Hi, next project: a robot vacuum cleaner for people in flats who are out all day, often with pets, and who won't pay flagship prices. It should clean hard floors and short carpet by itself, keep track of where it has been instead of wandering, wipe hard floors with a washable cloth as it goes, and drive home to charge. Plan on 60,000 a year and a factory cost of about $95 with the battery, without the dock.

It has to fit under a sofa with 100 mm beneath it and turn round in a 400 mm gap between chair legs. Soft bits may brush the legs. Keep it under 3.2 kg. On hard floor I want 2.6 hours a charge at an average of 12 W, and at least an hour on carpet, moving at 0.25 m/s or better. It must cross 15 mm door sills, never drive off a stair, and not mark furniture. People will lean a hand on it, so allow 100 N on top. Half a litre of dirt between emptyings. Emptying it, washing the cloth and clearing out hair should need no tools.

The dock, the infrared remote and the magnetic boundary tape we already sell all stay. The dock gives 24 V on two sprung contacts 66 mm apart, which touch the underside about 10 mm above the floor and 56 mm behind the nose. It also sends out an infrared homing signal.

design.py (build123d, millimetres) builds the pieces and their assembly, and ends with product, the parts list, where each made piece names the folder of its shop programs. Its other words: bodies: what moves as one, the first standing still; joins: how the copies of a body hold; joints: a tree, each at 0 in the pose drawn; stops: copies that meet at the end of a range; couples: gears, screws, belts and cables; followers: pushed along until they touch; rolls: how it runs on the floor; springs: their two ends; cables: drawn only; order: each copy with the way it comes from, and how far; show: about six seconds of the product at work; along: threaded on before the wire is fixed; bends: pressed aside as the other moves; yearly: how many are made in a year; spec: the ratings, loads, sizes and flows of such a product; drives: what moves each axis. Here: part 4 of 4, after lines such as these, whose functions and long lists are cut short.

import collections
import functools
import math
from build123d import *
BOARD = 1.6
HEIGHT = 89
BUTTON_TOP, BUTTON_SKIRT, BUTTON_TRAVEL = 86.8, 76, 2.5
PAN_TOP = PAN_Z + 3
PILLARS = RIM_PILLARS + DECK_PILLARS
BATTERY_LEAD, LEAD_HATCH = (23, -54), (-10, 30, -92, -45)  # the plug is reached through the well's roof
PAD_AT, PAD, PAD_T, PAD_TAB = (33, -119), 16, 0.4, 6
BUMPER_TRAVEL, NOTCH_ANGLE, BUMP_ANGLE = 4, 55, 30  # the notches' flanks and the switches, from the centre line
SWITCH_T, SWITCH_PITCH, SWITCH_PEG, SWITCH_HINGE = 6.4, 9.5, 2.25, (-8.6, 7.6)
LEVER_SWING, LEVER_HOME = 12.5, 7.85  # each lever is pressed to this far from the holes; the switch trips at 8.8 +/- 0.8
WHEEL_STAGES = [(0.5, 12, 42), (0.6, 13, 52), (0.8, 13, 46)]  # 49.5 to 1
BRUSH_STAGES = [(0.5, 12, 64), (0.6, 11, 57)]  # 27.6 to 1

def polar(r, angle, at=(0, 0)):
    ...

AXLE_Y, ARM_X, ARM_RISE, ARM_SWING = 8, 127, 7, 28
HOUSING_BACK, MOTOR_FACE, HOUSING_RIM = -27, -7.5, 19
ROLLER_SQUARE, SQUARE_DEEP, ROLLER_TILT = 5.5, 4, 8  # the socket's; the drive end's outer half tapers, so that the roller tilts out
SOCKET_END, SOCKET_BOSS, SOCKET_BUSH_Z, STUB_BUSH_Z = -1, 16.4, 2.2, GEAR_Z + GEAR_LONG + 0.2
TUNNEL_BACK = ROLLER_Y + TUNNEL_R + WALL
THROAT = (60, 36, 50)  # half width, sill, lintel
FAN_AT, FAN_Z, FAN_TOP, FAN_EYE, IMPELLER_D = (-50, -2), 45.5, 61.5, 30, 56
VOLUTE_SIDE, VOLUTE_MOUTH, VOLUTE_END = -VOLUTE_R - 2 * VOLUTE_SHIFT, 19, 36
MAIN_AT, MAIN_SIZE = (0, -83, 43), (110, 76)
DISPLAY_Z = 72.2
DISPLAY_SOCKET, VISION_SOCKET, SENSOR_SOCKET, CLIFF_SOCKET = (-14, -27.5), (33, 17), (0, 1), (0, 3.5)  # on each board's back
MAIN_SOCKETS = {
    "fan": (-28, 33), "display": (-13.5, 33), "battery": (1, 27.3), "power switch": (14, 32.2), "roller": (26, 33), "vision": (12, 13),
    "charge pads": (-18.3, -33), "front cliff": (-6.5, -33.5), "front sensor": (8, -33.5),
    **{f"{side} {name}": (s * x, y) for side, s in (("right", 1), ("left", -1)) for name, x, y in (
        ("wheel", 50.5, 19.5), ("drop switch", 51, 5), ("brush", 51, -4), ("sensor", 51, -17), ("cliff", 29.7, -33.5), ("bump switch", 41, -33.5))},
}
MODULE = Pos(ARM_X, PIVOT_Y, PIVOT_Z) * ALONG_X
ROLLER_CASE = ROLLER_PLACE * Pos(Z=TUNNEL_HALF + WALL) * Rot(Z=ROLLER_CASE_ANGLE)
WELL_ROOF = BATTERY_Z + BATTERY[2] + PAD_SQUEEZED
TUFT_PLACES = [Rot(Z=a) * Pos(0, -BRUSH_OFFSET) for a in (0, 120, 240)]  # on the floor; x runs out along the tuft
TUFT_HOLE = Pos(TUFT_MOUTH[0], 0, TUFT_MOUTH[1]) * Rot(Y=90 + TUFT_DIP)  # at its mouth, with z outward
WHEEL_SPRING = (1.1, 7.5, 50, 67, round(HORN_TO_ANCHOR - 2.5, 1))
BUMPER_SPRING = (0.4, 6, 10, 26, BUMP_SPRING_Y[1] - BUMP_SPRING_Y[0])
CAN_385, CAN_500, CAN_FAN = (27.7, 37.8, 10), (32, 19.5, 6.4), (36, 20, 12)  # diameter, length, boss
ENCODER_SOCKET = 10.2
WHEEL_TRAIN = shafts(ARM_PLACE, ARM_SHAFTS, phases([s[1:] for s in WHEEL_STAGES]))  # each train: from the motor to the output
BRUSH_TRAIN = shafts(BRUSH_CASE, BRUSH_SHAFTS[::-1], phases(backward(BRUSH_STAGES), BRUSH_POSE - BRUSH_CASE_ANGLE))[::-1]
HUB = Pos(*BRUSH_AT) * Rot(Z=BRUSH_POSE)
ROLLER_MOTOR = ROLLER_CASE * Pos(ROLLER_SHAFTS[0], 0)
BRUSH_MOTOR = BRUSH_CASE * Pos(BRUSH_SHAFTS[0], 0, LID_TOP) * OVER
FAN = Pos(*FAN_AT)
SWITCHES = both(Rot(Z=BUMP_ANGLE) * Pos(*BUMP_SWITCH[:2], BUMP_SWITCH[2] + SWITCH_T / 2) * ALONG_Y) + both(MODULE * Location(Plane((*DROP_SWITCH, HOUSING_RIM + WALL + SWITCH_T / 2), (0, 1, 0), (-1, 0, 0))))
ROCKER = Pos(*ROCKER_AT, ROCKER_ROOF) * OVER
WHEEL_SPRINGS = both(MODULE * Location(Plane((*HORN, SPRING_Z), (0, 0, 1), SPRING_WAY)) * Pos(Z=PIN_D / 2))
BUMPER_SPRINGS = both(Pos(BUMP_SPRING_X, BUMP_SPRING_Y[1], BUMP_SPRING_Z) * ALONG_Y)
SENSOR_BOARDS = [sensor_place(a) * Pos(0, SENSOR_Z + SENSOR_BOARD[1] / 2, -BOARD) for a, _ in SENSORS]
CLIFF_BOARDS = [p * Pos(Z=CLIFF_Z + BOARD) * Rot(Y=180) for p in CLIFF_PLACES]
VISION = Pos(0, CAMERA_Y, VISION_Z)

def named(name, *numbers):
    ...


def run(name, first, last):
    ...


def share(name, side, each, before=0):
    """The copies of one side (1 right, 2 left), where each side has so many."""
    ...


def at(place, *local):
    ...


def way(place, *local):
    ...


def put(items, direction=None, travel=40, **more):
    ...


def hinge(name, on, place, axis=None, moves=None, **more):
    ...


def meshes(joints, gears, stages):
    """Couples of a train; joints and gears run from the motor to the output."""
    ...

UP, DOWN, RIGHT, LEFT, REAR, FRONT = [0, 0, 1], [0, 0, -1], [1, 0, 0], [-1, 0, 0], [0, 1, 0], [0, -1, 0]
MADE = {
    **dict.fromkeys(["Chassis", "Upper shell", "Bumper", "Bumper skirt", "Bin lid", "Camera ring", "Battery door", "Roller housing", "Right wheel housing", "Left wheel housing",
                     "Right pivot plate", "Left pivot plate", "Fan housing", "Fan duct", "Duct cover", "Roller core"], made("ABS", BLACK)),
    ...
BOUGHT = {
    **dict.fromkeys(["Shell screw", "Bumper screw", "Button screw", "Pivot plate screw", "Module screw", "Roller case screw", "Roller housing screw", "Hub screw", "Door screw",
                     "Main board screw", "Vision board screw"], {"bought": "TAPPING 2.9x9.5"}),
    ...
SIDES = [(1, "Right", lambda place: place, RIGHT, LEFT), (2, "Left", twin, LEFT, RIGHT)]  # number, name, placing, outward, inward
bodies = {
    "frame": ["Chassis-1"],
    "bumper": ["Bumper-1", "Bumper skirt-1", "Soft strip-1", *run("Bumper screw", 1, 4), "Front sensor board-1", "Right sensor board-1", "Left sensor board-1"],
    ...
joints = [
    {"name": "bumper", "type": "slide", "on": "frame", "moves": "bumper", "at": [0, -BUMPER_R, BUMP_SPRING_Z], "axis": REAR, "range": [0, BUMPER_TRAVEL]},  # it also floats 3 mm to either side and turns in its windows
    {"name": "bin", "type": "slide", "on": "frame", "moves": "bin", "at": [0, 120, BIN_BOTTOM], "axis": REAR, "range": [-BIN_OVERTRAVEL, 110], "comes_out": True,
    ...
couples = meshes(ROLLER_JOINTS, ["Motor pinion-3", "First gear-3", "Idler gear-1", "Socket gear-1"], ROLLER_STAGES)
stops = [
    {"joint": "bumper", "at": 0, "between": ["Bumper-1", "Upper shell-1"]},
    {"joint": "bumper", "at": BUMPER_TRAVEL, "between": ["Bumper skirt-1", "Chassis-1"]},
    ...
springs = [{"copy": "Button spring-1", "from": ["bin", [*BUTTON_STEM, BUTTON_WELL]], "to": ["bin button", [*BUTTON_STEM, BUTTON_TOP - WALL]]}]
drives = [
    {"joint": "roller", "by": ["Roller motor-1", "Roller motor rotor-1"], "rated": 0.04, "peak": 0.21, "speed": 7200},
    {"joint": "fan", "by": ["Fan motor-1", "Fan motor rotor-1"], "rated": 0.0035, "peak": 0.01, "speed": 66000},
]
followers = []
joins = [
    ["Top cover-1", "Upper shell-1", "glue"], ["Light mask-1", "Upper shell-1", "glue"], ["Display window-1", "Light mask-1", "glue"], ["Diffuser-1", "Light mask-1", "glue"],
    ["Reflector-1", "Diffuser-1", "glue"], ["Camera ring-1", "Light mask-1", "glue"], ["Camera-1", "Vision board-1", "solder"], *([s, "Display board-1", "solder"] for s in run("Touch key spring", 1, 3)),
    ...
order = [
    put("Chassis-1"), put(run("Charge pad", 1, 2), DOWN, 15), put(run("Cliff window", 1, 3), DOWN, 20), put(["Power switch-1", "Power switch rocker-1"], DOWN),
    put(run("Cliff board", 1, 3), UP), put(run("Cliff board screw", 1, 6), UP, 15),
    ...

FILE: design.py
for n, hand, side, outward, inward in SIDES:
    word = hand.lower()
    arm, wheel, brush = f"{word} arm", f"{word} wheel", f"{word} side brush"
    case, lid, housing, cheek, hub = (f"{hand} {p}-1" for p in ("arm", "arm lid", "wheel housing", "pivot plate", "brush hub"))
    one = lambda name, before=0: f"{name}-{n + before}"
    wheel_joints = [f"{word} wheel rotor", f"{word} first gear", f"{word} second gear", wheel]
    brush_joints = [f"{word} brush rotor", f"{word} brush gear", brush]
    wheel_gears = [one(g) for g in ("Motor pinion", "First gear", "Second gear", "Axle gear")]
    brush_gears = [one("Motor pinion", 3), one("Brush gear"), one("Brush output gear")]
    pins, bushes, tufts = share("Gear pin", n, 2), share("Axle bush", n, 2), share("Bristle tuft", n, 3)
    bodies |= {name: [gear] for name, gear in zip(wheel_joints + brush_joints, wheel_gears + brush_gears)}
    bodies[arm] = [case, lid, *pins, *bushes, one("Horn pin"), *share("Arm screw", n, 4)]
    bodies[wheel] += [one(p) for p in ("Wheel axle", "Wheel", "Tyre", "Retaining clip")]
    bodies[brush] += [hub, *tufts, one("Hub screw")]
    bodies[wheel_joints[0]].append(one("Wheel motor rotor"))
    bodies[brush_joints[0]].append(one("Brush motor rotor"))
    joints += [hinge(arm, "frame", side(MODULE), LEFT, range=[0, ARM_SWING], lifted=True),
               *(hinge(name, on, side(place), RIGHT) for name, on, place in zip(wheel_joints, ("frame", arm, arm, arm), WHEEL_TRAIN)),
               *(hinge(name, "frame", side(place), UP) for name, place in zip(brush_joints, BRUSH_TRAIN))]
    for name, k, presser in ((f"{word} bump switch", n, "Bumper skirt-1"), (f"{word} drop switch", n + 2, lid)):
        place = SWITCHES[k - 1]
        bodies[name] = named("Microswitch lever", k)
        joints.append(hinge(name, "frame", place * Pos(SWITCH_HINGE[0], 0, SWITCH_HINGE[1]), way(place, 0, 1, 0), range=[0, LEVER_SWING]))
        followers.append({"joint": name, "between": [f"Microswitch lever-{k}", presser], "toward": -1})
    # When the arm swings, its first gear also rolls round the motor's pinion and turns the wheel by under a degree
    couples += meshes(wheel_joints, wheel_gears, WHEEL_STAGES) + meshes(brush_joints, brush_gears, BRUSH_STAGES)
    stops += [{"joint": arm, "at": end, "between": [lid, cheek]} for end in (0, ARM_SWING)]
    springs += [{"copy": one("Wheel spring"), "from": [arm, at(WHEEL_SPRINGS[n - 1])], "to": ["frame", at(WHEEL_SPRINGS[n - 1], 0, 0, WHEEL_SPRING[4])]},
                {"copy": one("Bumper spring"), "from": ["frame", at(BUMPER_SPRINGS[n - 1])], "to": ["bumper", at(BUMPER_SPRINGS[n - 1], 0, 0, BUMPER_SPRING[4])]}]
    drives += [{"joint": wheel, "by": [one("Wheel motor"), one("Wheel motor rotor")], "rated": 0.17, "peak": 1.1, "speed": 490},
               {"joint": brush, "by": [one("Brush motor"), one("Brush motor rotor")], "rated": 0.03, "peak": 0.15, "speed": 960}]
    joins += [[a, b, "press"] for a, b in (
        *((bush, case) for bush in bushes), (one("Brush bush"), one("Brush gear case")),  # each bush also lies between a shoulder and a gear or hub
        (wheel_gears[0], one("Wheel motor rotor")), (brush_gears[0], one("Brush motor rotor")), (one("Wheel axle"), wheel_gears[3]), (one("Tyre"), one("Wheel")))]
    joins += [[one("Retaining clip"), one("Wheel axle"), "snap"], [one("Microswitch", 2), cheek, "snap"], *([t, hub, "glue"] for t in tufts)]
    order += [
        {"group": f"{word} tyre", "steps": [put(one("Wheel")), put(one("Tyre"), inward, 25)]},
        {"group": arm, "steps": [
            put(case), put(bushes[0], outward, 25), put(bushes[1], inward, 15), put([*pins, one("Horn pin")], outward, 20), put(wheel_gears[3], outward, 20), put(one("Wheel axle"), outward, 45),
            put(wheel_gears[1], outward, 20), put(wheel_gears[2], outward, 20), put(lid, outward, 15), put(share("Arm screw", n, 4), outward, 15), put(f"@{word} tyre", inward, 30),
            put(one("Retaining clip"), way(side(WHEEL_TRAIN[3]), -1, 0, 0), 8)]},
        {"group": f"{word} wheel module", "steps": [
            put(housing), put([one("Wheel motor"), one("Wheel motor rotor")], inward, 40), put(share("Motor screw", n, 2), outward, 30), put(wheel_gears[0], outward, 25),
            put(one("Anchor pin"), outward, 25), put(f"@{arm}", outward, 50), put(cheek, outward, 15), put(share("Pivot plate screw", n, 3), outward, 15),
            put([one("Microswitch", 2), one("Microswitch lever", 2)], outward, 15), put(one("Wheel spring"), UP, 25)]},
        put(f"@{word} wheel module", UP, 85), put(share("Module screw", n, 3), UP, 60),
        {"group": f"{word} brush motor", "steps": [put(one("Brush gear lid")), put([one("Brush motor"), one("Brush motor rotor")], UP, 15), put(share("Motor screw", n, 2, 6), DOWN, 15),
                                                  put(brush_gears[0], DOWN, 15)]},
        put(one("Brush gear case"), UP, 60), put([one("Brush bush"), one("Gear pin", 6)], UP, 60), put(brush_gears[2], UP, 70), put(brush_gears[1], UP, 55),
        put(f"@{word} brush motor", UP, 50), put(share("Brush case screw", n, 4), UP, 55),
        put([one("Microswitch"), one("Microswitch lever")], UP),
        {"group": brush, "steps": [put(hub), *(put(t, way(side(HUB * p * TUFT_HOLE)), 20) for t, p in zip(tufts, TUFT_PLACES))]},
    ]
order += [
    put(run("Switch screw", 1, 4), UP),
    {"group": "filter", "steps": [put("Filter frame-1"), put("Filter seal-1", UP, 10), put("Filter mesh-1", UP, 20), put("Pleated filter-1", UP, 20)]},
    {"group": "bin lid", "steps": [put("Bin lid-1"), put("Button spring-1", UP, 20), put("Bin button-1", UP, 25), put("Button washer-1", DOWN, 10), put("Button screw-1", DOWN, 20)]},
    {"group": "dust box", "steps": [put("Dust bin-1"), put("Bin flap-1", UP), put("Bin strip-1", REAR, 20)]},
    put("@dust box", REAR, 115), put("@filter", UP), put("@bin lid", UP),
    put("Main board-1", UP), put(run("Main board screw", 1, 4), UP),
    {"group": "display", "steps": [put("Display board-1"), put(run("Touch key spring", 1, 3), UP, 15)]},
    {"group": "camera", "steps": [put("Vision board-1"), put("Camera-1", UP, 15)]},
    {"group": "mask", "steps": [put("Light mask-1"), put("Diffuser-1", DOWN, 10), put("Reflector-1", DOWN, 10), put("Camera ring-1", DOWN, 15)]},
    {"group": "top", "steps": [put("Upper shell-1"), put("Shell strip-1", RIGHT, 15), put("Shell strip-2", LEFT, 15), put("@mask", UP, 15), put("@display", DOWN, 60), put(run("Display board screw", 1, 4), DOWN, 55), put("@camera", DOWN, 60),
                               put(run("Vision board screw", 1, 4), DOWN, 50)]},
    put("@top", UP, 65), put(run("Shell screw", 1, len(PILLARS)), DOWN, 75),
    {"group": "skirt", "steps": [put("Bumper skirt-1"), put("Soft strip-1", FRONT, 150)]},
    {"group": "bumper", "steps": [put("Bumper-1"), put([f"{s} sensor board-1" for s in ("Front", "Right", "Left")], DOWN, 35)]},
    put("@skirt", DOWN, 70), put(run("Bumper spring", 1, 2), UP, 50), put("@bumper", UP), put(run("Bumper screw", 1, 4), DOWN, 70),
    put("Battery pad-1", DOWN, 35), put("Battery pack-1", DOWN, 35), put("Battery door-1", DOWN, 15), put(run("Door screw", 1, 2), DOWN, 15),
    {"put": ["@roller"], "turn": {"at": at(ROLLER_CASE, 0, 0, SOCKET_END + SQUARE_DEEP / 2), "axis": FRONT, "angle": ROLLER_TILT},
     "path": [way(Rot(Y=-ROLLER_TILT), -SQUARE_DEEP - 2, 0, 0), [0, 0, -45]]},  # as the user puts it back after cleaning
    {"group": "guard", "steps": [put("Roller guard-1"), put("Scraper-1", UP, 10)]}, put("@guard", DOWN, 25),
    put(["@right side brush", "@left side brush"], DOWN, 25), put(run("Hub screw", 1, 2), DOWN, 20),
    {"group": "mop", "steps": [put("Mop plate-1"), put(run("Hook tape", 1, 2), DOWN, 10), put("Mop cloth-1", DOWN, 10)]}, put("@mop", DOWN, 25),
    put("Top cover-1", UP, 15), put("Display window-1", UP, 10),
]


def lead(d, colour, *corners, on="frame"):
    """A cable along straight runs with round bends; on: the body at its first end, whose span hangs slack."""
    points = [Vector(c) for c in corners]
    ways = [(b - a).normalized() for a, b in zip(points, points[1:])]
    spots = [(points[0], ways[0])]
    for corner, before, after in zip(points[1:], ways, ways[1:]):
        cut = BEND * d * math.tan(math.radians(before.get_angle(after)) / 2)
        spots += [(corner - before * cut, before), (corner + after * cut, after)]
    spots = [spots[0], *spots[1 if on == "frame" else 2:], (points[-1], ways[-1])]
    return {"d": d, "finish": f"{colour} plastic", "through": [["frame" if k else on, [round(v, 2) for v in p], [round(v, 3) for v in w]] for k, (p, w) in enumerate(spots)]}


def plug(name, over):
    """The last corner and the end of a wire that comes down into a socket of the main board."""
    x, y = (MAIN_AT[k] + MAIN_SOCKETS[name][k] for k in (0, 1))
    return (x, y, over), (x, y, MAIN_AT[2] + BOARD + SOCKET_HIGH)


def loom(count, d, rows, *corners, on="frame"):
    """A wire for each pin. rows: the step from pin to pin at its two ends; between them the wires lie in a bundle."""
    wires = []
    for k in range(count):
        bundle = Vector(*polar(0.2 * d * (count + 1), 360 * k / count + 45), 0).rotate(Axis((0, 0, 0), (1, 1, 0)), 55)
        first, last = (Vector(row) * (k - (count - 1) / 2) for row in rows)
        shifts = [first, first, *[bundle] * (len(corners) - 4), last, last]
        wires.append(lead(d, COLOURS[k], *(Vector(c) + shift for c, shift in zip(corners, shifts)), on=on))
    return wires


def behind(board, socket, *distances):
    """Points in line with a socket on a board's back."""
    return [at(board, *socket, -SOCKET_HIGH - d) for d in distances]


def terminals(motor, can, *distances):
    return [at(motor, 0, 0, -can[1] - 2.5 - d) for d in distances]


# Supply: 14.8 V 3.0 Ah pack (16.8 V full) -> 10 A slow fuse -> rocker switch -> VM; VM -> converter, which stops under 12 V -> 3.3 V, 0.7 A. A third wire leads to the pack's thermistor.
# Mean draw on a hard floor, 12 W or 0.8 A: wheels 2.2 W, roller 3 W, side brushes 1 W, fan 4 W, boards 1.8 W. On carpet all drives run near their ratings, 25 W for 1.8 h.
# With every drive stalled the pack gives 9.2 A; the encoders and shunts show it, and the controller stops the drives within half a second.
# Charging: pads, 24 V from the dock -> 3 A fuse -> diode -> charger, 1.5 A and 16.75 V, which needs no controller -> the pack's side of the rocker switch.
# Wheel motors: one DRV8871 bridge each, limited to 3 A; six wires with the encoder. Roller: a DRV8870 bridge, limited to 3 A. Side brushes (0.8 A): low-side switches with shunts; two wires each.
# The brushed motors are pulsed to a mean of 12 V. Fan: own driver on VM, 0.4 A; four wires with speed command and tachometer.
# The left side brush's motor is wired the other way round, so that both brushes sweep inward. Pull-downs keep roller and fan off while the controller is in reset or unpowered.
# Bump and drop switches: controller inputs, two wires each; on a drop switch the controller stops all drives, and the rocker switch cuts their supply.
# Cliff and bumper boards: 3.3 V, pulsed emitter, echo, and tape or dock signal; five wires. Display: I2C, six wires. Vision: serial line, four wires.
# The looms of the upper shell and of the bumper have 70 mm of slack or more: they are plugged in while these are held above their seats.
# No plug fits a socket with another pin-out. VH: battery 3 ways, rocker switch 2. XH: charge pads 2, roller 3, fan 4, wheels 6. PH: microswitches 2, side brushes 3, vision 4, sensors 5, display 6.
BEND, SOCKET_HIGH, SUPPLY_WIRE, POWER_WIRE, WHEEL_WIRE, SIGNAL_WIRE = 3.1, 6, 2, 1.5, 1.3, 1
COLOURS = ["red", "black", "yellow", "white", "blue", "green"]
PH, XH, VH, PH_SIDE, XH_SIDE = (2, 0, 0), (2.5, 0, 0), (3.96, 0, 0), (0, 2, 0), (0, 2.5, 0)  # from pin to pin of a socket, in its board's frame
BATTERY_PLUG = at(Pos(MAIN_AT), MAIN_SOCKETS["battery"][0], MAIN_SOCKETS["battery"][1] - 1, -4)
cables = [
    *loom(3, SUPPLY_WIRE, ((2.2, 0, 0), -Vector(VH)), (*BATTERY_LEAD, WELL_ROOF - 3), (*BATTERY_LEAD, BATTERY_PLUG[2]),
          *((x, LEAD_HATCH[2] + 5, BATTERY_PLUG[2]) for x in (BATTERY_LEAD[0], BATTERY_PLUG[0])), BATTERY_PLUG),  # its loop lets the pack out before it is unplugged
    *loom(2, SUPPLY_WIRE, ((-7, 0, 0), VH), *(at(ROCKER, 3.5, 0, -19.5 - d) for d in (0, 6)), (45, -26, 52), *plug("power switch", 66)),
    *loom(2, POWER_WIRE, (way(ROLLER_MOTOR, 2 * CAN_385[0] / 3, 0, 0), 2 * Vector(XH)), *terminals(ROLLER_MOTOR, CAN_385, 0, 10), (29, -30, 63), *plug("roller", 63)),
    *loom(4, SIGNAL_WIRE, ((0, 1.1, 0), XH), *(at(FAN, CAN_FAN[0] / 3, 0, FAN_Z - CAN_FAN[1] - 2 - d) for d in (0, 4)), (-33, -16, 22), (-29, -17, 39.5), (-24, -38, 39.5), (-24, -38, 60), *plug("fan", 60)),
    *loom(6, SIGNAL_WIRE, (PH, PH), *behind(Pos(Z=DISPLAY_Z), DISPLAY_SOCKET, 0, 3.5), (22, -24, 67), (25, 42, 66), (36, 42, 66), (35, -33, 68), (-10, -39, 62),
          *plug("display", 58)),
    *loom(4, SIGNAL_WIRE, (PH, PH), *behind(VISION, VISION_SOCKET, 0, 4.5), (24, -75, 51), (23, -69, 63), (56, -50, 69), (58, -8, 70), (46, -8, 70), (44, -42, 69), (20, -60, 66),
          *plug("vision", 60)),
    *loom(5, SIGNAL_WIRE, (way(CLIFF_BOARDS[0], *PH), PH), *behind(CLIFF_BOARDS[0], CLIFF_SOCKET, 0, 17), *plug("front cliff", 56.6)),
    *loom(5, SIGNAL_WIRE, (way(SENSOR_BOARDS[0], *PH), PH), *behind(SENSOR_BOARDS[0], SENSOR_SOCKET, 0, 8), (30, -144, 66), (60, -139, 66), (57, -128, 63), (20, -127, 57),
          *plug("front sensor", 57), on="bumper"),
]
for n, hand, side, outward, _ in SIDES:
    word, s, flip = hand.lower(), outward[0], lambda *points: [at(side(Pos(p))) for p in points]
    tab, encoder = (s * (PAD_AT[0] - PAD / 2 + 2.5), PAD_AT[1]), side(MODULE * Pos(-ENCODER_SOCKET, 0, MOTOR_FACE - CAN_385[1] - 8))
    bump, drop = ([at(switch, -3.6, 0, -9 - d) for d in (0, 4.5)] for switch in SWITCHES[n - 1::2])
    cables += [
        lead(POWER_WIRE, COLOURS[n - 1], (*tab, PAN_TOP + PAD_T), (*tab, 30), (s * 22, -127, 42), (-18 - 2 * s, -127, 46 - s), (-18 - 2 * s, -127, 57),
             *((x - s * XH[0] / 2, y, z) for x, y, z in plug("charge pads", 57))),
        *loom(6, WHEEL_WIRE, (way(encoder, *PH_SIDE), XH_SIDE), *(at(encoder, 0, 0, -d) for d in (0, 8)), *flip((64.5, -57, 62)), *plug(f"{word} wheel", 62)),
        *loom(2, SIGNAL_WIRE, (way(side(BRUSH_MOTOR), s * 2 * CAN_500[0] / 3, 0, 0), 2 * Vector(PH_SIDE)), *terminals(side(BRUSH_MOTOR), CAN_500, 0, 5), *plug(f"{word} brush", 68.5)),
        *loom(5, SIGNAL_WIRE, (way(CLIFF_BOARDS[n], *PH), PH), *behind(CLIFF_BOARDS[n], CLIFF_SOCKET, 0, 13), *flip((152, -64, 52.5), (138, -74, 52), (72, -82, 55.3), (45, -82.4, 55.3), (36, -104, 55.3)),
              *plug(f"{word} cliff", 56.6)),
        *loom(5, SIGNAL_WIRE, (way(SENSOR_BOARDS[n], *PH), PH_SIDE), *behind(SENSOR_BOARDS[n], SENSOR_SOCKET, 0, 12), *flip((118, -98, 66), (104, -116, 60), (97, -80, 62), (68, -81.8, 60), (57, -81.8, 60), (56, -92, 59)),
              *plug(f"{word} sensor", 58), on="bumper"),
        *loom(2, SIGNAL_WIRE, (way(SWITCHES[n - 1], 8.8, 0, 0), PH), *bump, (*bump[1][:2], 53.8), *plug(f"{word} bump switch", 53.8)),
        *loom(2, SIGNAL_WIRE, (way(SWITCHES[n + 1], 8.8, 0, 0), PH_SIDE), *drop, *flip((152.5, drop[1][1], 40), (152.5, -40, 40), (151, -63, 56), (138, -70, 56), (70, -79, 56)),
              *plug(f"{word} drop switch", 56)),
    ]
product = {
    "name": "Robot vacuum cleaner",
    "yearly": 60000,
    "pieces": {**{name: {"folder": name.lower().replace(" ", "_"), **piece} for name, piece in MADE.items()}, **BOUGHT},
    "bodies": bodies, "joins": joins, "joints": joints, "stops": stops, "couples": couples, "followers": followers, "springs": springs, "drives": drives,
    "bends": [["Inlet gasket-1", "Dust bin-1"], ["Outlet gasket-1", "Bin lid-1"]],
    "rolls": {"along": FRONT, "wheels": [["right wheel", "Tyre-1"], ["left wheel", "Tyre-2"], ["caster wheel", "Caster wheel-1"]]},
    "cables": cables, "order": order,
    "show": [
        {"light": True, "move": {"roll": 300, "right side brush": -1080, "left side brush": 1080, "roller": 2160, "fan": 3600}, "seconds": 2.5, "steady": True},
        {"move": {"bumper": BUMPER_TRAVEL}, "seconds": 0.3},
        {"move": {"bumper": 0, "roll": 150, "right side brush": -1440, "left side brush": 1440, "roller": 2880, "fan": 5400}, "seconds": 1.2},
        {"move": {"bin button": BUTTON_TRAVEL}, "seconds": 0.3}, {"move": {"bin": 100}, "seconds": 0.9}, {"move": {"bin": 0}, "seconds": 0.8}, {"move": {"bin button": 0}, "seconds": 0.2},
    ],
    "spec": {"size": [None, None, HEIGHT], "grams": 2800, "volts": 14.8, "watts": 12, "run_hours": 2.6,
             "flows": [{"of": "air", "in": [0, TUNNEL_BACK - 1, (THROAT[1] + THROAT[2]) / 2], "out": at(FAN, VOLUTE_SIDE + VOLUTE_MOUTH / 2, 33, (FAN_Z + FAN_TOP) / 2), "bore": 8}]},
}
